Hi, we want our own straight rewirable plug for building sites, workshops, marinas and camp sites: 230 V, 32 A, two poles and earth, earth at 6 h, to IEC 60309-1 and -2. Hire firms are tired of plugs with lost screws and cables that work loose. Plan on 200,000 a year. Wholesalers pay about €9, so it can't cost us more than €4 to make. We have a moulding works with its own toolroom and assembly benches, and the usual suppliers nearby for castings, rubber, springs, stampings, machined and headed metal, plating and standard fasteners.

It must fit every standard socket. Shroud 57.3 mm outside, 49.7 inside, 45 to 46 deep from the floor the pins stand on. Pins 45 mm long on a 25 mm circle, 120° apart: two of 6 mm, and the 8 mm earth at 6 o'clock, in line with a key 6 wide and 5.9 high. Earth makes first and breaks last. The socket's sprung lid has to hook behind the plug at 12 o'clock. Cables are H07RN-F, 3G2.5 to 3G6, with jackets from 11.5 to 22 mm and bared cores up to 3.9 mm thick.

A 100 N tug on the cable mustn't shift it. A strong hand puts 4 Nm into anything it can twist, in either direction, and that mustn't break it. It should be splash-proof, IP54, when plugged in. Nobody should get at live parts without a tool, but an electrician with screwdrivers should open and close it in seconds, up a ladder, with nothing to drop and without twisting the cores. Keep it under 210 mm long, and under 85 mm across so that it clears its neighbours on a distribution board. I'd like 250 g at most, because people carry these by the crate.

# The design

## What the brief fixes

The socket fixes the front end. What is left to design is the current path, the closing of the housing and the hold on the cable.

- **Current:** 32 A through a 6 mm pin of 28.3 mm² is 1.13 A/mm². Heating will depend on the joints, so I want few of them.
- **Cable:** jackets span 11.5 to 22 mm, nearly two to one. The plug must grip and seal both without loose inserts.
- **Hands:** 4 Nm reaches the housing joint and whatever tightens the cable grip.
- **Cost:** €4 at 200,000 a year pays for moulds with moving sleeves and jaws, but not for wasted brass or many screws.

## Layouts weighed

| Question | Chosen | Loses, and why |
|---|---|---|
| Closing the housing | eight-start thread and a captive slide | Screws can be dropped. A single start of the same 2.5 mm pitch needs 8.5 / 2.5 = 3.4 turns, against 0.43 |
| Holding the jacket | ring of fingers closing on the axis | A saddle with its floor set for 22 mm leaves an 11.5 mm jacket (22 − 11.5) / 2 = 5.25 mm off the axis, which spoils a round seal, and adds two screws |
| Sealing the jacket | separate stepped rubber nose | A bush squeezed from 22.5 to 11.5 mm bore in a 36 mm socket must shorten by a third, and seals only as well as the nut was tightened |
| Tightening | nut that turns in place | A travelling nut leaves up to 9.5 mm of thread open to grit |
| Pins | headed blanks | Turning from 11 mm bar takes 62 g of brass for a 27 g line pin |

## One piece of brass from sleeve to wire

Each pin ends in an 11 mm barrel with a 4.2 mm bore, 12 mm deep, which takes the 3.9 mm core. An M4 screw with a rounded end clamps the core from the side. There is no riveted or crimped joint to warm up. With the bore fully open, the screw is still in its thread.

The barrels stand 21.65 − 11 = 10.65 mm apart. All three screws face 12 o'clock, so the electrician works from one side. The earth's screw is therefore reached from between the two line terminals, and moulded chamber walls insulate it. I estimate at least 5.5 mm of clearance round those walls.

A carrier in front and a cover behind trap the pins' barrels, with play so that the pins can find the sleeves. Three screws draw the two together on a 2.5 mm ledge in the front housing. The carrier's bosses stop 0.2 mm short of the cover, so the screws pinch the ledge. A rib at 6 o'clock lets both pieces in one way only.

## Closing it in under half a turn

The front housing's spigot has a 64 mm thread with 20 mm lead, so 8.5 mm of thread takes 153°. The clamp is slack meanwhile, so the cable can turn with the front; only the rubber seal drags on its jacket. A 60 × 2 mm O-ring sits in a 61 mm groove inside a 64.2 mm seat. That leaves 1.6 mm for a 2 mm cord, a 20% squeeze that doesn't depend on how tightly the joint is turned.

An 8 mm wide slide then moves 3.5 mm forward, 2.8 mm of it into a pocket in the front collar. At 4 Nm its flank carries 4000 / 34.7 = 115 N on about 4.5 mm², or some 25 MPa on average, against yields of about 65 MPa for acetal and 40 MPa for the pocket's PA6 when damp. The pocket's walls are radial, so the flank's inner edge takes the load first; that is to be tested. A screwdriver in its slot draws it back. The slide stays within the outline of the 72 mm collar, so it adds nothing to the width.

## Gripping 11.5 to 22 mm

The nut snaps over a bead on the grip's tail and turns there. Its M54 thread has three starts and 6 mm lead. It draws a keyed basket back by up to 9.5 mm in 1.6 turns. The sloped backs of eight fingers run into a lip in the nut, which bends their teeth in from 22.5 mm to about 9 mm. The lead angle is 2°, so the thread holds itself.

At 4 Nm and a friction of 0.2, I estimate a thread pull of 360 N and 190 N of tooth pressure on the thinnest cable. With 0.6 between teeth and rubber that holds 190 × 0.6 = 114 N, a thin margin over 100 N. An electrician may twist with less than 4 Nm, so the fingers' backs need a gentler slope that presses harder; the longer stroke is to be worked out. The thrust closes inside the nut. The bead carries the cable's pull.

The rubber nose ahead of the basket has bores of 9.5, 12.5 and 16 mm. The electrician cuts it back to the step that the jacket stretches.

## How each piece is made

| Piece | Material | Process | What that asks of the shape |
|---|---|---|---|
| Grip housing | PA6 | injection moulding | bores that widen toward both mouths; unscrewing thread sleeve |
| Front housing | PA6 | injection moulding | drafted shroud; jaws for key, groove and thread |
| Contact carrier, terminal cover | PA6-GF30 V0 | injection moulding, open and shut | no undercuts; tapered shut-offs at the screw windows |
| Line and earth pins | brass C260, nickel plated | cold heading, then drilling and tapping | rounded corners, no undercut |
| Locking slide | acetal | injection moulding | arms and teeth lie in the parting plane |
| Clamping basket | PA6 | injection moulding | moulded with the fingers open |
| Gland nut | PA6 | injection moulding | thread sleeve unscrews; ramped snap ridge is stripped |
| Nut skin | TPE | second shot over the nut | thin, with smooth shut-off windows |
| Cable seal | EPDM | compression moulding | parting lines off the sealing faces |

The live parts sit in flame-retardant, glass-filled PA6. The housings stay unfilled for toughness, and the basket so that its fingers can bend. Terminal screws, 2.9 × 13 tapping screws and the O-ring are bought.

## Putting it together

1. Stand the pins in the cover, turning each until its flat drops in, and start the terminal screws.
2. Set the front housing on the cover, drop the carrier over the pins and drive the three cover screws from behind. Fit the O-ring.
3. Push the slide into the grip and button the cable seal into its rear wall.
4. Screw the basket into the nut, line up its slots with the grip's ribs and snap the nut on.
5. Screw front and grip together and push the slide home.

## Check against the brief

| Target | Verdict |
|---|---|
| Shroud | Depth met at 45.5 mm. Outside is 57.3 at the root and 56.8 at the rim; inside is 49.7 to 51.2. This draft is to be gauged |
| Pins | Diameters and circle met. All three are 45 mm long, or 44.6 mm when pushed back through their end play; to be gauged. They end 48 − 47.5 = 0.5 mm inside the rim |
| Key | 6 mm wide at the root, tapering to 5.6 mm for draft; its run in the groove is to be gauged. Height met: 5.9 mm, where a key of 4.6 mm would fall 1.3 mm short. It stays inside the 36 mm collar radius at 28.65 + 5.9 = 34.55 mm |
| Earth first and last | Still to be shown from the socket's dimensions: with all pins at 45 mm the lead must come from the socket, and must exceed the pins' 0.4 mm of end play |
| Lid hooks on | To be tested on sockets; the lug rises to 40.3 mm from the axis |
| 230 V, 32 A, IEC 60309 | Insulation and heating to be tested |
| Cable range | Bores take 3.9 mm cores; grip and seal cover 11.5 to 22 mm by size, to be tested at both ends |
| 100 N pull | Missed, by estimate, when the nut is twisted with less than 4 × 100 / 114 = 3.5 Nm; to be tested above that, and again once jacket and fingers have crept, as cables mustn't work loose. The fingers' slope and stroke are to be worked out |
| 4 Nm by hand | To be tested |
| IP54 plugged in | To be tested |
| Opens only with a tool, nothing to drop | Nothing small to drop: missed. The slide is captive, but the terminal screws have 5.5 − 2.1 = 3.4 mm of thread left when fully open and come out within 5 more turns. A stop for their heads is to be worked out. Tool only: missed, as a firm thumb might drag the slide back by friction. The grip must cover it, all but the screwdriver slot, and the front collar must cover its tip; both may grow there, with 85 − 76.3 = 8.7 mm of width to spare. How to mould a roof over the slide's notches is to be worked out |
| Quick, no twisted cores | To be tested: the joint closes in 153°, but the seal drags on the jacket while it turns |
| Under 210 mm long | Met: 184 mm |
| Under 85 mm across | Met: 76.3 mm, over lug and collar |
| 250 g | Missed: 305 g |
| €4 | Not costed: material, moulding, plating, bought parts and assembly are to be added up before release. Headed pins, few screws and moulded threads serve it |

The extra mass is the price of a full-size grip and a gland in two moving pieces; the pins alone are 92 g. I see no cheap way to save 55 g: will the buyer accept 305 g, and what the longer gland and the slide's cover add? An earth pin of 47 mm would lead by 2 mm without relying on the socket, but its tip would stand 1.5 mm past the rim, exposed to knocks, and might not suit every socket. So it is 45 mm like the others, and the standard's socket dimensions must show that earth still leads, end play included.

The gland is the weakest area. Forced against its open stop, the nut puts about 300 N on the ends of four ribs, some 30 mm² in all. Clamping the thinnest cable bends the finger roots by an estimated 3%, which will leave some set, so the longer gland must also bring longer fingers, which bend less sharply. Torque and pull tests on first mouldings must settle both.

The pins aren't sealed in the carrier, so the splash rating holds only when mated. About 45 mm of jacket must be stripped, and the earth and cover screws need a slim blade between the insulating walls.

The model that follows has no cover for the slide, no stop for the terminal screws and none of the longer, gentler-sloped fingers. All three must be put right, earth's lead shown and the cost added up before its release, and the buyer must have answered on the weight.

design.py (build123d, millimetres) builds the pieces and their assembly, and ends with product, the parts list, where each made piece names the folder of its shop programs. Its other words: bodies: what moves as one, the first standing still; joins: how the copies of a body hold; joints: a tree, each at 0 in the pose drawn; after: joints that move first; holds_by: the pair that keeps a setting, or hand, or load; stops: copies that meet at the end of a range; couples: gears, screws, belts and cables; followers: pushed along until they touch; order: each copy with the way it comes from, and how far; show: about six seconds of the product at work; stands: false if it is held, hung or bolted down; comes_out: pulls right out; limbs: a latch, tab or flap that bends as part of its piece; yearly: how many are made in a year; spec: the ratings, loads, sizes and flows of such a product; tools: tool points with their payload.

FILE: design.py
"""Industrial cable plug, 32 A, 230 V, 2P+E, 6 h.

Pieces are built along Z, which points to the pins; z = 0 is the collar's face, the lug is at +Y and the key at -Y.
"""
from math import cos, degrees, radians, sin, tan

from build123d import *


PLAY = 0.2  # between moulded pieces
WALL = 2
DRAFT, SHUT_OFF = 0.6, 2.5  # degrees; the second where tool steel shuts on steel

# Plug face to IEC 60309-2, 32 A, 2P+E, earth at 6 h
SHROUD_R, SHROUD_IN_R, RIM_Z, FLOOR_Z = 57.3 / 2, 49.7 / 2, 48, 2.5
KEY_W, KEY_H, KEY_L, KEY_NOSE, KEY_ROUND = 6, 5.9, 16.5, 3, 2
LINE_D, EARTH_D, PIN_CIRCLE_R, PIN_L = 6, 8, 25 / 2, 45
TIP_Z = FLOOR_Z + PIN_L  # for all three pins: earth's lead is left to the socket
TIP_L, TIP_CONE, TIP_BLEND, PIN_ROOT, PIN_EDGE = {LINE_D: 2.4, EARTH_D: 2.5}, 25, 3, 0.3, 0.4
POLES = [(PIN_CIRCLE_R * cos(radians(a)), PIN_CIRCLE_R * sin(radians(a))) for a in (30, 150, 270)]
POLE_D = [LINE_D, LINE_D, EARTH_D]

# Pillar terminals for 2.5 to 6 mm2 and their insert
BARREL_D, SHOULDER_Z, BARREL_END_Z, FLAT_Y, FLAT_L = 11, -10, -29, 4.5, 2
WIRE_D, WIRE_DEPTH, LEAD_IN = 4.2, 12, 0.5
TERMINAL_D, TERMINAL_PITCH, TERMINAL_L, TERMINAL_Z = 4, 0.7, 8, -22.5
TERMINAL_END, TERMINAL_TURNS = 1.5, 5.6  # the screw's rounded end goes down to the bore's floor
NIP = 0.2  # the bosses end short of the cover, so that the screws pinch the ledge
LEDGE_R, LEDGE_Z, DECK_Z, COVER_R = 22, -2.5, SHOULDER_Z - NIP, 24.5
INDEX_R, INDEX_Z = 20, -7  # a rib at 6 h lets carrier and cover in one way only
WINDOW_W, WINDOW_Y, CHAMBER_WALL = 7.8, 14.4, 1.6
SEAT_Z = BARREL_END_Z - NIP - PLAY  # the pins float
BOSS_D, PILOT_D, FIXING_D, FIXING_L, FIXING_Z = 6.4, 2.45, 2.9, 13, -14
BOSS_CIRCLE_R = 18
BOSSES = PolarLocations(BOSS_CIRCLE_R, 3, 90).locations

# Collar and housing joint
COLLAR_R, SEAM_Z, HEAD_Z, NECK_Z = 36, -4, -21.5, -28
SHROUD_SCORE_Z, HEAD_SCORE_Z, SCORE = 11.5, -14.5, 0.5
JOINT_R, JOINT_Z, SPIGOT_Z, SPIGOT_IN_R = 32, -9.5, -18, 28.6
# Stub thread, 1.3 deep, keyed by one wider start and timed so that the collars meet with the lug at 12 h
JOINT_PITCH, JOINT_STARTS = 2.5, 8
JOINT_LEAD = JOINT_PITCH * JOINT_STARTS
POCKET_R, POCKET_FROM, POCKET_TO = 33.2, -9.5, 29  # degrees from 6 h; takes the slide over the moulding tolerance
STOP_FROM, STOP_TO, STOP_H = 19, 27, 1.3  # meets the pocket's end if overtightened, and bars a wrong start
RING_R, CORD, RING_Z, GROOVE_W = 61 / 2, 2, -7, 2.7  # the groove stretches a ring of 60

# Grip: rows are (z, height of the centre, radius), outlines (z, y) from the side
WAIST = [(-26, 1.4, 28.3), (-46, 1.3, 28), (-62, 0.6, 28.1), (-78, -0.2, 28.3), (-95, 0, 27.7)]
BORE = [(-24.5, 0, 27.5), (-29, 0.7, 25.7), (-72, 0.7, 25.2), (-86, 0.4, 24.7)]
LUG_RELIEF = [(-24, 21.5, 6.2), (-70, 21.5, 5.2)]
FLARE_Z, FLANGE_Z, FLANGE_R = -93, -102, 32.3
BAND_DEPTH, SIDE_SCORE_L, SIDE_SCORE_DEPTH = 0.8, 19, 0.1
BAND_EDGES = [[(-33, 32), (-34, 24.5), (-39, 19), (-50, 12.5), (-63, 4.7), (-75.5, -2.5)],
              [(-62, -2.5), (-72, -9), (-80, -15.5), (-87, -23), (-90, -32)]]
PAD_EDGES = [[(-84, -32), (-81, -25), (-69, -14.5), (-58, -7.5), (-43, 2)],
             [(-56, 2), (-48, 6.3), (-40, 9.8), (-34, 10.4), (NECK_Z - 0.5, 7.5)]]
PIMPLE_R, PIMPLE_H = 0.75, 0.35
PAD_ROWS, PAD_ROW, PAD_STEP = 20, 2.5, 6  # rows, mm between them, degrees within a row
LUG_FLANK = [(3, 41), (3.8, 30, 3), (12, 25.5)]  # (x, y)
LUG = [(-24, 26), (-47, 40.3, 1.2), (-53, 40.3, 1.2), (-53.7, 34, 1), (-60, 31.4, 5), (-78, 26)]
LUG_POCKET = [(-38.5, 31, 0.4), (-48.3, 38.3, 0.6), (-51.4, 38.3, 0.6), (-52, 33.2, 0.6), (-60, 30.2, 0.3)]
BLOCK_W, BLOCK_Z = 14, -38

# Locking slide, drawn locked
SLIDE_W, SLIDE_FOOT_W, SLIDE_Y, SLIDE_TIP_Z, SLIDE_END_Z, SLIDE_STROKE = 8, 10, -33.6, -1.2, -31.8, 3.5
ARM_W, ARM_ROOT_Z = 2.2, -19
TOOTH_Z, TOOTH_H = -30.5, 0.8

# Cable gland for 11 to 22 mm, drawn open: the nut turns on the grip's tail, and its thread draws the keyed basket
# back into the nut's lip, which closes the fingers on the jacket
GLAND_R, GLAND_PITCH, GLAND_STARTS, GLAND_STROKE, GLAND_Z = 54 / 2, 2, 3, 9.5, -120.5  # M54, self-locking at 2 degrees
GLAND_LEAD = GLAND_PITCH * GLAND_STARTS
TAIL_IN_R, TAIL_R, TAIL_Z, BEAD_Z, BEAD, BEAD_FLANK = 27.2, 29.2, -111, -105, 0.9, 30  # the nut's bearing
THREAD_Z, THREAD_END_Z = TAIL_Z - 1, GLAND_Z - GLAND_STROKE
BASKET_Z, ROOT_Z, ROOT_R, SKIRT_R = -91, -93.5, 17.3, 24.4
FINGERS, FINGER_T, SLIT_W, HEEL_Z, JAW_Z, JAW_R, BITE = 8, 1.4, (4.6, 5.4), -118, -128, 22.5 / 2, 0.7
ENTRY_R, LIP_Z, END_WALL, BELL, END_RIBS, END_RIB_W = 12.2, -127.7, 2.8, 3, 12, 1.4
RIBS, RIB_W, RIB_R = 4, 2, 23

# Cable seal, buttoned into the grip's rear wall; its nose is cut back to the step that the jacket stretches
PASSAGE_R, WALL_Z, SEAL_Z, SQUEEZE = 15, BORE[-1][0], -88.5, 0.4
SEAL_BORES, SEAL_STEP, SEAL_T = (25, 16, 12.5, 9.5), 4, 1.2

# Gland nut
NUT_Z, SKIN_Z, END_Z, CAP_Z, NUT_RIM_R, SKIN_T = FLANGE_Z - PLAY, -104, -134, -136, 32.9, 1.2
NUT_ARC = [(32.1, SKIN_Z), (30.7, -119), (28.3, END_Z)]
WEDGE = [(-6, END_Z - 1), (0, -107), (4.8, -120), (12, END_Z - 1)]  # (across, z): foot, apex, curved side
WEDGE_ANGLE = 32  # to each side of a shield-shaped pad
SKIN_ROWS, SKIN_ROW, SKIN_STEP, SKIN_MARGIN = 18, 1.5, 7.5, 1.6


def outline(plane, *corners):
    """A polygon on the plane; a corner's third number rounds it."""
    with BuildSketch(plane) as sketch:
        with BuildLine():
            Polyline([c[:2] for c in corners], close=True)
        make_face()
        for u, v, radius in (c for c in corners if len(c) == 3):
            fillet(sketch.vertices().sort_by_distance((u, v))[0], radius)
    return sketch.sketch


def mirrored(side):
    """The corners of a symmetric outline, from those of one side."""
    return side + [(-u, *rest) for u, *rest in reversed(side)]


def section(*corners):
    """Half a section, (radius, z), to revolve."""
    return outline(Plane.XZ, *corners)


def lean(length, angle=DRAFT):
    return abs(length) * tan(radians(angle))


def tube(rows, less=0, ruled=False):
    """A solid lofted through round rows."""
    return Solid.make_loft([Wire.make_circle(r - less, Plane((0, y, z), (0, 1, 0))) for z, y, r in rows], ruled)


def score(radius, z):
    """A fine line across the top of a round face, running out toward the sides."""
    with BuildPart() as line:
        with BuildSketch(Plane.XY.offset(z)):
            Circle(radius + 1)
            with Locations((0, -3 * SCORE)):
                Circle(radius + 2 * SCORE, mode=Mode.SUBTRACT)
        extrude(amount=-SCORE)
    return line.part


def pimple(point, angle):
    """A ball sunk in a round face, which looks outward at that angle."""
    return Pos(point) * Rot(Z=angle + 180) * Pos(PIMPLE_R - PIMPLE_H, 0) * Solid.make_sphere(PIMPLE_R)


def dovetail(z, play=0):
    """The section of the slide, or with play of its guide."""
    foot, neck = SLIDE_FOOT_W / 2 + play, SLIDE_W / 2 + play
    side = [(foot, SLIDE_Y + play), (foot, SLIDE_Y - 0.6 - play / 2), (neck, SLIDE_Y - 1.4 - play / 2), (neck, -COLLAR_R - 1)]
    return outline(Plane.XY.offset(z), *mirrored(side))


def slide_guide():
    """The slide's room in the grip, which widens toward the seam for draft."""
    with BuildPart() as guide:
        loft([dovetail(HEAD_Z, PLAY / 2).face(), dovetail(SEAM_Z, PLAY / 2 + lean(SEAM_Z - HEAD_Z)).face()], ruled=True)
    return guide.part


def tooth(z, play=0, ramp=0):
    """A pair of the slide's teeth, or their notches: square in front unless ramped, and sloped behind."""
    root, tip = SLIDE_W / 2, SLIDE_W / 2 + TOOTH_H + play
    return mirrored([(root, z + play + ramp), (tip, z + play), (tip, z - 0.5), (root, z - 1.2 - play)])


def guide_ribs(radius, width):
    """The grip's ribs that guide the basket, or its slots for them."""
    with BuildPart() as ribs:
        with BuildSketch(Plane.XY.offset(TAIL_Z)), PolarLocations(radius, RIBS):
            Rectangle(TAIL_R - radius, width, align=(Align.MIN, Align.CENTER))
        extrude(amount=SEAL_Z - TAIL_Z, taper=-DRAFT)
    return ribs.part


def make_front_housing():
    groove = RING_Z + GROOVE_W / 2, RING_Z - GROOVE_W / 2
    land = JOINT_R - 0.1
    with BuildPart() as key:  # round-backed, with a step behind its tapered nose
        side = [(KEY_W / 2, 1 - SHROUD_R), (KEY_W / 2 - lean(KEY_H, 2), -SHROUD_R - KEY_H, KEY_ROUND)]
        extrude(outline(Plane.XY.offset(RIM_Z), *mirrored(side)), KEY_L, dir=(0, 0, -1))
        for end, radius in ((0, 0.8), (-1, 1.2)):
            fillet(key.faces().sort_by(Axis.Z)[end].edges().sort_by(Axis.Y)[:-1], radius)
        side = [(KEY_W, 0), (KEY_W, RIM_Z - KEY_NOSE), (KEY_W / 2 - SCORE, RIM_Z - KEY_NOSE), (KEY_W / 3, RIM_Z - 0.3, 0.5)]
        extrude(outline(Plane.XZ.offset(SHROUD_R - 1), *mirrored(side)), KEY_H + 2, dir=(0, -1, 0), taper=DRAFT, mode=Mode.INTERSECT)
    with BuildPart() as front:
        revolve(section(
            (LEDGE_R, 0), (SHROUD_IN_R, 0), (SHROUD_IN_R + lean(RIM_Z, 0.9), RIM_Z, 0.6),
            (SHROUD_R - lean(RIM_Z, 0.3), RIM_Z, 0.8), (SHROUD_R, 0.3, 0.8), (COLLAR_R, 0, 0.6), (COLLAR_R, SEAM_Z, 0.4),
            (land, SEAM_Z), (land, groove[0]), (RING_R, groove[0]), (RING_R, groove[1]), (land, groove[1]),
            (JOINT_R, JOINT_Z), (JOINT_R, SPIGOT_Z + 1), (JOINT_R - 1, SPIGOT_Z),
            (SPIGOT_IN_R + lean(SPIGOT_Z), SPIGOT_Z), (SPIGOT_IN_R, LEDGE_Z, 1), (LEDGE_R, LEDGE_Z)))
        add(key.part)
        add(score(SHROUD_R, SHROUD_SCORE_Z), mode=Mode.SUBTRACT)
        # Pocket for slide and stop, and the index rib
        pocket = section((POCKET_R, SEAM_Z), (POCKET_R, SLIDE_TIP_Z), (COLLAR_R + 1, SLIDE_TIP_Z), (COLLAR_R + 1, SEAM_Z))
        revolve(Rot(Z=270 + POCKET_FROM) * pocket, revolution_arc=POCKET_TO - POCKET_FROM, mode=Mode.SUBTRACT)
        extrude(outline(Plane.XY, *mirrored([(WALL / 2, -INDEX_R), (WALL / 2, -SPIGOT_IN_R - 1)])), -INDEX_Z, dir=(0, 0, -1), taper=DRAFT)
    return front.part


def pad_pimples(waist, pad):
    """Staggered rows round the waist, as far as they lie within the pad's outline."""
    balls = []
    for row in range(PAD_ROWS):
        z = NECK_Z - PAD_ROW * (row + 1)
        ring = (waist & Face.make_rect(99, 99, Plane.XY.offset(z))).bounding_box()
        for step in range(360 // PAD_STEP):
            angle = PAD_STEP * (step + row % 2 / 2)
            point = ring.center() + Vector(ring.size.X / 2, 0).rotate(Axis.Z, angle)
            on_block = z > BLOCK_Z - 1 and abs(point.X) < BLOCK_W / 2 + 1
            side = (0, point.Y, z)
            if pad.is_inside(side) and pad.outer_wire().distance_to(side) > PIMPLE_R and not on_block:
                balls.append(pimple(point, angle))
    return balls


def make_grip_housing():
    waist = tube(WAIST)
    with BuildSketch(Plane.ZY) as pad:
        with BuildLine():
            rear, front = Spline(PAD_EDGES[0]), Spline(PAD_EDGES[1])
            Line(rear @ 1, front @ 0)
            Polyline(front @ 1, ((front @ 1).X, (rear @ 0).Y), rear @ 0)
        make_face()
    with BuildPart() as band:  # the sunk zigzag round the pad
        with BuildSketch(Plane.ZY):
            with BuildLine():
                edges = [Spline(points) for points in BAND_EDGES + PAD_EDGES]
                for a, b in zip(edges, edges[1:]):
                    Line(a @ 1, b @ 0)
                Polyline(edges[-1] @ 1, ((edges[-1] @ 1).X, (edges[0] @ 0).Y), edges[0] @ 0)
            make_face()
        extrude(amount=COLLAR_R, both=True)
        add(tube(WAIST, BAND_DEPTH), mode=Mode.SUBTRACT)
    with BuildPart() as seam:  # a fine line on each side, from the band to the flange
        with Locations((0, 0, FLARE_Z + 1)):
            Box(2 * COLLAR_R, SCORE, SIDE_SCORE_L, align=(Align.CENTER, Align.CENTER, Align.MIN))
        add(tube(WAIST, SIDE_SCORE_DEPTH), mode=Mode.SUBTRACT)
    with BuildPart() as block:  # houses the slide's detent
        revolve(section((20, HEAD_Z + 4), (COLLAR_R - 0.1, HEAD_Z + 4), (COLLAR_R - 0.4, BLOCK_Z, 2), (20, BLOCK_Z - 0.5)))
        flanks = outline(Plane.XY, *mirrored([(BLOCK_W / 2 + 1, 0), (BLOCK_W / 2, -COLLAR_R)]))
        extrude(flanks, -FLARE_Z, dir=(0, 0, -1), mode=Mode.INTERSECT)
    with BuildPart() as lug:  # its flanks sweep out into the waist
        extrude(outline(Plane.ZY, *LUG), COLLAR_R, both=True)
        flanks = outline(Plane.XY, *mirrored(LUG_FLANK))
        extrude(flanks, -FLARE_Z, dir=(0, 0, -1), mode=Mode.INTERSECT)
    with BuildPart() as gland_room:  # the seal's hole, and the basket's room with ribs that keep it from turning
        revolve(section(
            (0, WALL_Z), (PASSAGE_R, WALL_Z), (PASSAGE_R, SEAL_Z), (TAIL_IN_R - WALL - 0.1, SEAL_Z, 0.8),
            (TAIL_IN_R - WALL, FLARE_Z - 1), (TAIL_IN_R, FLARE_Z - 3), (TAIL_IN_R + PLAY, TAIL_Z), (0, TAIL_Z)))
        add(guide_ribs(RIB_R, RIB_W), mode=Mode.SUBTRACT)

    with BuildPart() as grip:
        add(waist)
        add(band.part, mode=Mode.SUBTRACT)
        fillet([edge for edge in grip.edges(Select.NEW) if waist.shell().distance_to(edge @ 0.5) < 0.01], BAND_DEPTH / 2)
        revolve(section((0, SEAM_Z), (COLLAR_R, SEAM_Z, 0.4), (COLLAR_R, HEAD_Z - 0.5, 6), (30, NECK_Z + 0.5, 2), (0, NECK_Z - 2)))
        add([score(COLLAR_R, HEAD_SCORE_Z), seam.part], mode=Mode.SUBTRACT)
        # Flange, and the beaded tail that the nut turns on
        revolve(section(
            (0, FLARE_Z + 3), (27, FLARE_Z + 3), (28, FLARE_Z, 3), (FLANGE_R - 0.6, FLARE_Z - 4, 2), (FLANGE_R, FLANGE_Z, 0.5),
            (TAIL_R, FLANGE_Z), (TAIL_R, BEAD_Z), (TAIL_R + BEAD, BEAD_Z - lean(BEAD, BEAD_FLANK)), (TAIL_R + BEAD, BEAD_Z - 2 * BEAD),
            (TAIL_R - 0.3, TAIL_Z), (0, TAIL_Z)))
        add(block.part)
        # Lug for the socket's lid, pocketed from both sides
        add(lug.part)
        for side in (1, -1):
            extrude(outline(Plane.ZY.offset(side * WALL / 2), *LUG_POCKET), 6, dir=(-side, 0, 0), mode=Mode.SUBTRACT)
        # Mouth with seal seat, thread and stop, and the wiring room
        revolve(section(
            (0, SEAM_Z), (JOINT_R + 0.72, SEAM_Z), (JOINT_R + 0.12, SEAM_Z - 1.8), (JOINT_R + 0.08, JOINT_Z + 0.5), (JOINT_R, JOINT_Z),
            (JOINT_R, HEAD_Z + 1), (BORE[0][2], BORE[0][0]), (0, BORE[0][0])), mode=Mode.SUBTRACT)
        inner, outer = POCKET_R + PLAY, COLLAR_R - 0.5
        stop = section((inner, SEAM_Z), (inner, SEAM_Z + STOP_H), (outer, SEAM_Z + STOP_H), (outer, SEAM_Z))
        revolve(Rot(Z=270 + STOP_FROM) * stop, revolution_arc=STOP_TO - STOP_FROM)
        add([tube(BORE, ruled=True), tube(LUG_RELIEF)], mode=Mode.SUBTRACT)
        add(gland_room.part, mode=Mode.SUBTRACT)
        # The slide's guide, its two pairs of notches and the block's hollow
        add(slide_guide(), mode=Mode.SUBTRACT)
        end = SLIDE_END_Z - SLIDE_STROKE - 2 * PLAY
        with BuildSketch(Plane.XZ.offset(-SLIDE_Y - PLAY / 2)):
            with Locations((0, (HEAD_Z + end) / 2)):
                Rectangle(SLIDE_W + 2 * PLAY, HEAD_Z - end)
            Polygon(*tooth(TOOTH_Z, 0.05), align=None)  # its square wall keeps the slide captive
            Polygon(*tooth(TOOTH_Z - SLIDE_STROKE, 0.05, 1), align=None)
        extrude(amount=4, mode=Mode.SUBTRACT)
        with Locations((0, SLIDE_Y, (NECK_Z + WALL + end) / 2)):
            Box(SLIDE_W + 2 * PLAY, 11, NECK_Z + WALL - end, mode=Mode.SUBTRACT)
        add(pad_pimples(waist, pad.sketch.face()))
    return grip.part


def make_locking_slide():
    with BuildPart() as slide:
        with BuildSketch(Plane.XZ.offset(-SLIDE_Y)) as plan:
            with Locations((0, (SLIDE_TIP_Z + SLIDE_END_Z) / 2)):
                Rectangle(SLIDE_W, SLIDE_TIP_Z - SLIDE_END_Z)
            chamfer(plan.vertices().group_by(Axis.Y)[-1], LEAD_IN)
            Polygon(*tooth(TOOTH_Z), align=None)
            with Locations((0, SLIDE_END_Z)):
                RectangleRounded(SLIDE_W - 2 * ARM_W, 2 * (ARM_ROOT_Z - SLIDE_END_Z), 1, mode=Mode.SUBTRACT)
        extrude(amount=3)
        extrude(dovetail(SEAM_Z - PLAY), SEAM_Z - PLAY - HEAD_Z - SLIDE_STROKE, dir=(0, 0, -1))
        Cylinder(COLLAR_R - PLAY, -2 * BLOCK_Z, mode=Mode.INTERSECT)
        with Locations((0, -COLLAR_R, ARM_ROOT_Z / 2)):  # takes a screwdriver, but no thumbnail
            Box(3.2, 2.8, 1, mode=Mode.SUBTRACT)
    return slide.part


def make_contact_carrier():
    with BuildPart() as carrier:
        with BuildSketch():
            Circle(SHROUD_IN_R - PLAY)
        extrude(amount=FLOOR_Z)
        # A sleeve for each pin, screw bosses, and barriers between the poles
        with BuildSketch():
            for pole, d in zip(POLES, POLE_D):
                with Locations(pole):
                    Circle(d / 2 + WALL)
            with Locations(BOSSES):
                Circle(BOSS_D / 2)
        extrude(amount=SHOULDER_Z, taper=DRAFT)
        for place in PolarLocations(BOSS_CIRCLE_R / 2, 3, 90).locations:
            with BuildSketch(place):
                Rectangle(BOSS_CIRCLE_R, 0.7 * WALL)
            extrude(amount=SHOULDER_Z, taper=DRAFT)
        with BuildSketch():  # centring ring, with a gap for the index rib
            Circle(LEDGE_R - PLAY)
            Circle(INDEX_R + PLAY, mode=Mode.SUBTRACT)
            with Locations((0, -INDEX_R)):
                Rectangle(WALL + PLAY, 2 * WALL, mode=Mode.SUBTRACT)
        extrude(amount=LEDGE_Z)
        for pole, d in zip(POLES, POLE_D):
            with BuildSketch(Pos(*pole, SHOULDER_Z)):
                Circle(d / 2 + PLAY)
        extrude(amount=FLOOR_Z - SHOULDER_Z, taper=DRAFT, mode=Mode.SUBTRACT)
        with BuildSketch(Plane.XY.offset(SHOULDER_Z)), Locations(BOSSES):
            Circle(PILOT_D / 2)
        extrude(amount=-SHOULDER_Z, taper=DRAFT, mode=Mode.SUBTRACT)
    return carrier.part


def chambers(wall, end_z):
    """The three terminal chambers, each with a screw window toward +Y, grown by the wall."""
    with BuildPart() as rooms:
        for x, y in POLES:
            with BuildSketch(Plane((x, y, DECK_Z), (-1, 0, 0), (0, 0, -1))):
                Circle(BARREL_D / 2 + 0.35 + wall)
                Rectangle(WINDOW_W + 2 * wall, WINDOW_Y - y, align=(Align.CENTER, Align.MIN))
            extrude(amount=DECK_Z - end_z, taper=DRAFT)
        split(bisect_by=Plane((0, WINDOW_Y, DECK_Z), z_dir=(0, -1, lean(1, SHUT_OFF))))
    return rooms.part


def index_notch():
    """The index rib's room in the cover's skirt."""
    with BuildPart() as notch:
        with BuildSketch(Pos(0, -COVER_R, LEDGE_Z)):
            Rectangle(WALL + 3 * PLAY, 3 * WALL)
        extrude(amount=INDEX_Z - LEDGE_Z - 2 * PLAY, taper=SHUT_OFF)
    return notch.part


def make_terminal_cover():
    back = SEAT_Z - WALL
    with BuildPart() as cover:
        revolve(section((0, DECK_Z), (COVER_R - WALL, DECK_Z, 0.6), (COVER_R - WALL + 0.2, LEDGE_Z), (COVER_R, LEDGE_Z),
                        (COVER_R - 0.2, DECK_Z - WALL, 2), (0, DECK_Z - WALL)))
        add(chambers(CHAMBER_WALL, back))
        add(chambers(0, SEAT_Z + FLAT_L), mode=Mode.SUBTRACT)
        for x, y in POLES:
            with BuildSketch(Pos(x, y, SEAT_Z)):  # the flat in the seat keeps the pin from turning
                Circle((BARREL_D + PLAY) / 2)
                with Locations((0, FLAT_Y + PLAY / 2 + 1)):
                    Rectangle(BARREL_D, 2, mode=Mode.SUBTRACT)
            extrude(amount=FLAT_L, mode=Mode.SUBTRACT)
            with Locations(Pos(x, y + FLAT_Y, SEAT_Z + FLAT_L) * Rot(X=45)):  # lead-in to the flat
                Box(BARREL_D / 2, 2 * LEAD_IN, 2 * LEAD_IN, mode=Mode.SUBTRACT)
            with Locations((x, y, back + WALL / 2)):  # wire funnel
                Cone(WIRE_D / 2 + 1.8, WIRE_D / 2 + LEAD_IN, WALL, mode=Mode.SUBTRACT)
        add(index_notch(), mode=Mode.SUBTRACT)
        with BuildSketch(Plane.XY.offset(FIXING_Z)), Locations(BOSSES):
            Circle(BOSS_D / 2)
        extrude(amount=DECK_Z - FIXING_Z)
        with Locations(BOSSES):
            Hole(3.2 / 2)
    return cover.part


def pin_section(d):
    """The headed blank: a flat tip on a cone that blends into the shank, and the terminal's barrel."""
    barrel, flat = BARREL_D / 2, d / 2 - lean(TIP_L[d], TIP_CONE)
    return section((0, TIP_Z), (flat, TIP_Z, PIN_EDGE), (d / 2, TIP_Z - TIP_L[d], TIP_BLEND), (d / 2, SHOULDER_Z, PIN_ROOT),
                   (barrel, SHOULDER_Z, PIN_EDGE), (barrel, BARREL_END_Z, LEAD_IN), (0, BARREL_END_Z))


def make_pin(d):
    wire, floor = WIRE_D / 2, BARREL_END_Z + WIRE_DEPTH
    with BuildPart() as pin:
        revolve(pin_section(d))
        # Wire bore, tapped cross hole and flat
        revolve(section((0, BARREL_END_Z), (wire + LEAD_IN, BARREL_END_Z), (wire, BARREL_END_Z + LEAD_IN), (wire, floor),
                        (0, floor + lean(wire, 31))), mode=Mode.SUBTRACT)
        with BuildSketch(Plane((0, 0, TERMINAL_Z), z_dir=(0, 1, 0))):
            Circle(TERMINAL_D / 2)
        extrude(amount=BARREL_D, mode=Mode.SUBTRACT)
        with Locations((0, FLAT_Y + 1, BARREL_END_Z)):
            Box(BARREL_D, 2, 2 * FLAT_L, mode=Mode.SUBTRACT)
    return pin.part


def make_line_pin():
    return make_pin(LINE_D)


def make_earth_pin():
    return make_pin(EARTH_D)


def finger_inside():
    """The inner face of a finger, (radius, z), from the basket's front to the square tooth of its jaw."""
    knee = HEEL_Z + 2
    return [(ROOT_R, BASKET_Z), (ROOT_R - lean(knee - BASKET_Z, SHUT_OFF), knee), (JAW_R + BITE + 0.2, JAW_Z + 5),
            (JAW_R + BITE, JAW_Z + 1.5), (JAW_R + 0.1, JAW_Z + 1.5), (JAW_R, JAW_Z)]


def make_clamping_basket():
    root, skirt = ROOT_R + FINGER_T, SKIRT_R - WALL
    with BuildPart() as slits:
        slit = outline(Plane.YZ, *mirrored([(SLIT_W[0] / 2, ROOT_Z - 1, 1), (SLIT_W[1] / 2, JAW_Z)]))
        for place in PolarLocations(0, FINGERS).locations:
            extrude(place * slit, root + 1, dir=place.x_axis.direction)
    with BuildPart() as basket:
        # Fingers with sloped backs, inside a skirt that ends in the thread
        revolve(section(
            *finger_inside(), (ENTRY_R, JAW_Z, 0.5), (root - lean(HEEL_Z - ROOT_Z), HEEL_Z, 2),
            (root, ROOT_Z, 0.8), (skirt, ROOT_Z, 0.8), (skirt + lean(GLAND_Z - ROOT_Z, SHUT_OFF), GLAND_Z),
            (GLAND_R - LEAD_IN, GLAND_Z), (GLAND_R, GLAND_Z + LEAD_IN), (GLAND_R, TAIL_Z),
            (SKIRT_R + lean(TAIL_Z - BASKET_Z, SHUT_OFF), TAIL_Z), (SKIRT_R, BASKET_Z, 1)))
        add([slits.part, guide_ribs(skirt - 1, RIB_W + 2 * PLAY)], mode=Mode.SUBTRACT)
    return basket.part


def make_cable_seal():
    seat, mouth, inside, outside = PASSAGE_R + SQUEEZE, SEAL_BORES[0] / 2, [], []
    for k, bore in enumerate(SEAL_BORES[1:], 1):
        z = WALL_Z + k * SEAL_STEP
        inside += [(bore / 2, z + 1.5), (bore / 2, z + SEAL_STEP)]
        outside += [(bore / 2 + SEAL_T, z + 2), (bore / 2 + SEAL_T, z + SEAL_STEP + 0.5)]
    with BuildPart() as seal:
        # The stepped nose, a ramped bead before the wall, and a flange behind it
        revolve(section(
            (mouth, WALL_Z + 1), *inside[:-1], (SEAL_BORES[-1] / 2, outside[-1][1]), *reversed(outside),
            (mouth, WALL_Z + 3), (PASSAGE_R - 0.5, WALL_Z + 3), (seat + 1, WALL_Z + 0.8), (seat + 1, WALL_Z), (seat, WALL_Z),
            (seat, SEAL_Z), (seat + 2, SEAL_Z), (seat + 2, SEAL_Z - WALL, 0.5), (mouth, SEAL_Z - WALL, 1)))
    return seal.part


def nut_blank():
    """The nut's outside, under its skin."""
    corner = (NUT_ARC[-1][0] - 0.4, CAP_Z)
    with BuildPart() as blank:
        with BuildSketch(Plane.XZ) as body:
            with BuildLine():
                ThreePointArc(NUT_ARC)
                Polyline(NUT_ARC[-1], corner, (0, CAP_Z), (0, NUT_Z), (NUT_RIM_R, NUT_Z), (NUT_RIM_R, SKIN_Z), NUT_ARC[0])
            make_face()
            fillet(body.vertices().sort_by_distance((NUT_RIM_R, NUT_Z))[0], 0.6)
            fillet(body.vertices().sort_by_distance(corner)[0], 2)
        revolve()
    return blank.part


def make_gland_nut():
    bore, groove, catch = TAIL_R + PLAY, TAIL_R + BEAD + PLAY, BEAD_Z + 0.1
    floor, lip, ledge = CAP_Z + END_WALL, ENTRY_R + END_WALL, GLAND_R - 1.2
    with BuildPart() as nut:
        add(nut_blank())
        # Snap groove, thread, the basket's stop, and the closed end with its lip and bell mouth
        revolve(section(
            (0, NUT_Z), (groove, NUT_Z), (bore, NUT_Z - 1.6), (bore, catch), (groove, catch - lean(BEAD, BEAD_FLANK)),
            (groove, BEAD_Z - 2 * BEAD), (TAIL_R, TAIL_Z - LEAD_IN), (GLAND_R + LEAD_IN, THREAD_Z + LEAD_IN), (GLAND_R, THREAD_Z),
            (GLAND_R, THREAD_END_Z), (ledge, THREAD_END_Z), (ledge - PLAY, floor, 1.2), (lip + PLAY, floor, 1.2), (lip, LIP_Z, 0.5),
            (ENTRY_R, LIP_Z, 1.5), (ENTRY_R + PLAY, CAP_Z, BELL), (ledge, CAP_Z), (0, CAP_Z - 1)), mode=Mode.SUBTRACT)
        # Ribs inside the end back the lip, and hold the nut while its core unscrews
        with BuildSketch(Plane.XY.offset(floor)), PolarLocations((lip + ledge) / 2, END_RIBS):
            Rectangle(ledge - lip + 1, END_RIB_W)
        extrude(amount=THREAD_END_Z - floor, taper=1)
    return nut.part


def make_nut_skin():
    apex = 270 - WEDGE_ANGLE
    with BuildPart() as wedges:  # smooth windows, in three mirrored pairs
        with BuildSketch([Plane.YZ.rotated((0, 0, apex + turn)).offset(20) for turn in (0, 120, 240)]):
            with BuildLine():
                ThreePointArc(WEDGE[1:])
                Polyline(WEDGE[-1], *WEDGE[:2])
            make_face()
        extrude(amount=15)
        mirror(about=Plane.YZ)
    with BuildPart() as third:
        with BuildSketch(Plane.XZ.rotated((0, 0, apex))) as shell:
            with BuildLine():
                inner, outer = ThreePointArc(NUT_ARC), ThreePointArc([(r + SKIN_T, z) for r, z in NUT_ARC])
                for end in (0, 1):
                    Line(inner @ end, outer @ end)
            make_face()
            fillet(shell.vertices().sort_by_distance(outer @ 1)[0], 0.8)
        revolve(revolution_arc=120)
        add(wedges.part, mode=Mode.SUBTRACT)
        balls = []
        for row in range(SKIN_ROWS):
            r, z, _ = outer.position_at(2 + row * SKIN_ROW, PositionMode.LENGTH)
            for step in range(round(120 / SKIN_STEP)):
                angle = apex + SKIN_STEP * (step + 0.25 + row % 2 / 2)
                point = Vector(r, 0, z).rotate(Axis.Z, angle)
                if all(wedge.distance_to(point) > SKIN_MARGIN for wedge in wedges.solids()):
                    balls.append(pimple(point, angle))
        add(balls)
    with BuildPart() as skin:
        with PolarLocations(0, 3):
            add(third.part)
    return skin.part


def make_screw(d, length, head_d, head_h, *end):
    """A bought screw with the corners of its end; its cross recess is drawn as two slots"""
    with BuildPart() as screw:
        revolve(section((0, -length), *end, (d / 2, 0), (head_d / 2, 0), (head_d / 2, head_h, head_h / 2), (0, head_h)))
        with Locations((0, 0, head_h)), PolarLocations(0, 2, 0, 180):
            Box(d, d / 4, head_h, mode=Mode.SUBTRACT)
    return screw.part


def make_housing_seal():
    with BuildPart() as ring:
        Torus(RING_R + CORD / 2, CORD / 2)
    return ring.part


PLUG = Plane((0, 0, COLLAR_R), (0, 1, 0), (1, 0, 0)).location  # pins toward +x, lug up

if __name__ == "__main__":
    line_pin = make_line_pin()
    terminal_screw = make_screw(TERMINAL_D, TERMINAL_L, 7, 2.6, (TERMINAL_D / 2, -TERMINAL_L, TERMINAL_END))
    cover_screw = make_screw(FIXING_D, FIXING_L, 5.5, 2.4, (0.3, -FIXING_L), (FIXING_D / 2, 2.3 - FIXING_L))
    backed_out = Pos(0, WIRE_D / 2 + TERMINAL_L, TERMINAL_Z) * Rot(X=-90)
    assembly = Compound(children=[
        PLUG * make_grip_housing(),  # Grip housing-1
        PLUG * make_front_housing(),  # Front housing-1
        PLUG * make_contact_carrier(),  # Contact carrier-1
        PLUG * make_terminal_cover(),  # Terminal cover-1
        *[PLUG * Pos(pole) * line_pin for pole in POLES[:2]],  # Line pin
        PLUG * Pos(POLES[2]) * make_earth_pin(),  # Earth pin-1
        *[PLUG * Pos(pole) * backed_out * terminal_screw for pole in POLES],  # Terminal screw
        *[PLUG * boss * Pos(Z=FIXING_Z) * Rot(X=180) * cover_screw for boss in BOSSES],  # Cover screw
        PLUG * Pos(Z=RING_Z) * make_housing_seal(),  # Housing seal-1
        PLUG * make_locking_slide(),  # Locking slide-1
        PLUG * make_clamping_basket(),  # Clamping basket-1
        PLUG * make_cable_seal(),  # Cable seal-1
        PLUG * make_gland_nut(),  # Gland nut-1
        PLUG * make_nut_skin(),  # Nut skin-1
    ])


def at(x, y, z):
    return list((PLUG * Pos(x, y, z)).position)


def thread(male, radius, pitch, start, end, **more):
    return [{"male": male, "d": 2 * radius, "pitch": pitch, "from": [0, 0, start], "to": [0, 0, end], **more}]


def made(name, material, finish, **more):
    return {name: {"folder": name.lower().replace(" ", "_"), "material": material, "finish": finish, **more}}


def finger_limb(k):
    """A finger of the basket, which bends inward about its root."""
    angle, root = (k + 0.5) * 360 / FINGERS, ROOT_Z - 2
    hinge = PLUG * Rot(Z=angle) * Pos(ROOT_R + FINGER_T / 2, 0, root)
    edges = [(r, 180 / FINGERS - degrees(w / 2 / r)) for r, w in zip((ROOT_R + FINGER_T + 0.2, JAW_R - 0.2), SLIT_W)]
    xs, ys, _ = zip(*[Vector(r, 0).rotate(Axis.Z, angle + a) for r, half in edges for a in (-half, 0, half)])
    return {"name": f"finger {k + 1}", "of": "Clamping basket-1", "box": [[min(xs), min(ys), END_Z], [max(xs), max(ys), root]],
            "at": hinge.position, "axis": hinge.y_axis.direction, "range": [0, 13]}


def detent_limb(name, side):
    """An arm of the slide, which gives way between the notches."""
    x0, x1 = sorted((side, side * SLIDE_W))
    return {"name": name, "of": "Locking slide-1", "box": [[x0, -COLLAR_R, BLOCK_Z], [x1, SLIDE_Y + 1, ARM_ROOT_Z - 0.1]],
            "at": at(side * (SLIDE_W - ARM_W) / 2, SLIDE_Y - 1, ARM_ROOT_Z), "axis": [0, 0, side], "range": [0, 4]}


BLUE, GREY, NICKEL = "#3f76b4 plastic", "#47514f plastic", "#cdbf8e nickel plate"
FORWARD, BACK, UP = [1, 0, 0], [-1, 0, 0], [0, 0, 1]
PINS = ["Line pin-1", "Line pin-2", "Earth pin-1"]
COVER_SCREWS = [f"Cover screw-{k}" for k in (1, 2, 3)]
TERMINALS = {"line terminal": "Terminal screw-1", "neutral terminal": "Terminal screw-2", "earth terminal": "Terminal screw-3"}
FINGER_LIMBS = [finger_limb(k) for k in range(FINGERS)]
DETENT_LIMBS = [detent_limb("near detent", -1), detent_limb("far detent", 1)]
NUT_TURN = 360 * GLAND_STROKE / GLAND_LEAD
JOINT_TURN = 360 * (JOINT_Z - SPIGOT_Z + 1) / JOINT_LEAD  # until the thread is free

product = {
    "name": "CEE plug 32 A 2P+E",
    "yearly": 200000,
    "pieces": {
        **made("Grip housing", "PA6", BLUE, threads=thread(False, JOINT_R, JOINT_PITCH, JOINT_Z, HEAD_Z + 1, starts=JOINT_STARTS)),
        **made("Front housing", "PA6", BLUE, threads=thread(True, JOINT_R, JOINT_PITCH, JOINT_Z, SPIGOT_Z, starts=JOINT_STARTS)),
        **made("Contact carrier", "PA6-GF30 V0", "black plastic"),
        **made("Terminal cover", "PA6-GF30 V0", "black plastic"),
        **made("Line pin", "brass C260", NICKEL),
        **made("Earth pin", "brass C260", NICKEL),
        **made("Locking slide", "acetal (POM)", BLUE),
        **made("Clamping basket", "PA6", GREY, threads=thread(True, GLAND_R, GLAND_PITCH, TAIL_Z, GLAND_Z, starts=GLAND_STARTS)),
        **made("Cable seal", "rubber EPDM", "black rubber"),
        **made("Gland nut", "PA6", GREY, threads=thread(False, GLAND_R, GLAND_PITCH, THREAD_Z, THREAD_END_Z, starts=GLAND_STARTS)),
        **made("Nut skin", "TPE", GREY),
        "Terminal screw": {"bought": "terminal screw M4x8, cross-recessed head 7, rounded end", "material": "steel", "finish": "zinc steel",
                           "threads": thread(True, TERMINAL_D / 2, TERMINAL_PITCH, 0, -TERMINAL_L)},
        "Cover screw": {"bought": "TAPPING 2.9x13"},
        "Housing seal": {"bought": "ORING 60x2"},
    },
    "bodies": {
        "grip": ["Grip housing-1", "Cable seal-1"],
        "front": ["Front housing-1", "Contact carrier-1", "Terminal cover-1", "Housing seal-1", *PINS, *COVER_SCREWS],
        "slide": ["Locking slide-1"],
        "nut": ["Gland nut-1", "Nut skin-1"],
        "basket": ["Clamping basket-1"],
        **{name: [screw] for name, screw in TERMINALS.items()},
    },
    "joins": [["Nut skin-1", "Gland nut-1", "overmould"], ["Cable seal-1", "Grip housing-1", "snap"],
              ["Gland nut-1", "Grip housing-1", "snap"]],  # the bead holds the nut lengthwise and lets it turn
    "joints": [
        {"name": "lock", "type": "slide", "on": "grip", "moves": "slide", "at": at(0, SLIDE_Y - 1, JOINT_Z), "axis": BACK,
         "range": [0, SLIDE_STROKE], "holds_by": ["Locking slide-1", "Grip housing-1"]},
        {"name": "open", "type": "screw", "on": "grip", "moves": "front", "at": at(0, 0, JOINT_Z), "axis": FORWARD,
         "pitch": JOINT_LEAD, "range": [0, JOINT_TURN], "after": {"lock": SLIDE_STROKE}, "comes_out": True},
        {"name": "tighten", "type": "hinge", "on": "grip", "moves": "nut", "at": at(0, 0, BEAD_Z), "axis": FORWARD, "range": [0, NUT_TURN]},
        {"name": "draw", "type": "slide", "on": "grip", "moves": "basket", "at": at(0, 0, BEAD_Z), "axis": BACK, "range": [0, GLAND_STROKE]},
        *[{"name": name, "type": "screw", "on": "front", "moves": name, "at": at(x, y + FLAT_Y, TERMINAL_Z), "axis": [0, 0, -1],
           "pitch": TERMINAL_PITCH, "range": [0, 360 * TERMINAL_TURNS]} for name, (x, y) in zip(TERMINALS, POLES)],
    ],
    "couples": [{"follows": "draw", "drive": "tighten", "ratio": GLAND_LEAD / 360, "starts": GLAND_STARTS,
                 "between": ["Clamping basket-1", "Gland nut-1"]}],
    "limbs": FINGER_LIMBS + DETENT_LIMBS,
    "followers": [*[{"joint": limb["name"], "between": [limb["name"], "Gland nut-1"], "toward": -1} for limb in FINGER_LIMBS],
                  *[{"joint": limb["name"], "between": [limb["name"], "Grip housing-1"], "toward": -1} for limb in DETENT_LIMBS]],
    "stops": [
        {"joint": "lock", "at": 0, "between": ["Locking slide-1", "Front housing-1"]},
        {"joint": "lock", "at": SLIDE_STROKE, "between": ["Locking slide-1", "Grip housing-1"]},
        {"joint": "open", "at": 0, "between": ["Front housing-1", "Grip housing-1"]},
        {"joint": "draw", "at": 0, "between": ["Clamping basket-1", "Grip housing-1"]},
        {"joint": "draw", "at": GLAND_STROKE, "between": ["Clamping basket-1", "Gland nut-1"]},
        *[{"joint": name, "at": 360 * TERMINAL_TURNS, "between": [TERMINALS[name], pin]} for name, pin in zip(TERMINALS, PINS)],
    ],
    "order": [
        {"put": ["Grip housing-1"]},
        {"put": ["Locking slide-1"], "from": FORWARD, "travel": 35},
        {"put": ["Cable seal-1"], "from": BACK, "travel": 45},
        {"group": "gland", "steps": [
            {"put": ["Gland nut-1"]},
            {"put": ["Nut skin-1"], "from": BACK, "travel": 35},
            {"put": ["Clamping basket-1"], "from": FORWARD, "travel": 30}]},  # screwed in until its fingers reach the lip
        {"put": ["@gland"], "from": BACK, "travel": 25},
        {"group": "front", "steps": [  # stacked on the cover, pins up; each pin is turned until its flat drops in
            {"put": ["Terminal cover-1"]},
            {"put": PINS, "from": FORWARD, "travel": 30},
            {"put": list(TERMINALS.values()), "from": UP, "travel": 50},
            {"put": ["Front housing-1"], "from": FORWARD, "travel": 70},
            {"put": ["Contact carrier-1"], "from": FORWARD, "travel": 60},
            {"put": COVER_SCREWS, "from": BACK, "travel": 30},
            {"put": ["Housing seal-1"], "from": BACK, "travel": 30}]},  # greased and stretched over the thread
        {"put": ["@front"], "from": FORWARD, "travel": 35},  # screwed in with the slide drawn back, then locked
    ],
    "show": [
        {"move": {"lock": SLIDE_STROKE}, "seconds": 0.5},
        {"move": {"open": JOINT_TURN}, "seconds": 1.5},
        {"move": {name: 1080 for name in TERMINALS}, "seconds": 0.5},
        {"move": {"open": 0}, "seconds": 1.5},
        {"move": {"lock": 0}, "seconds": 0.5},
        {"move": {"tighten": NUT_TURN}, "seconds": 2},
    ],
    "stands": False,
    "spec": {
        "mates": [["Front housing-1", "CEE 32 3 plug"]],
        "swap": {"pull": BACK, "grip": "Grip housing-1", "live": True, "tools": False},
        # The fault current holds behind the supply's 32 A fuse, and IP54 only with a cable fitted and in a socket
        "volts": 230, "amps": 32, "hz": 50, "ka": 10, "watts_lost": 2, "ip": 54, "grams": 305,
        "loads": [{"on": "Clamping basket-1", "newtons": 100, "way": BACK, "at": at(0, 0, HEEL_Z)}, {"joint": "tighten", "newton_metres": 4}],
    },
}
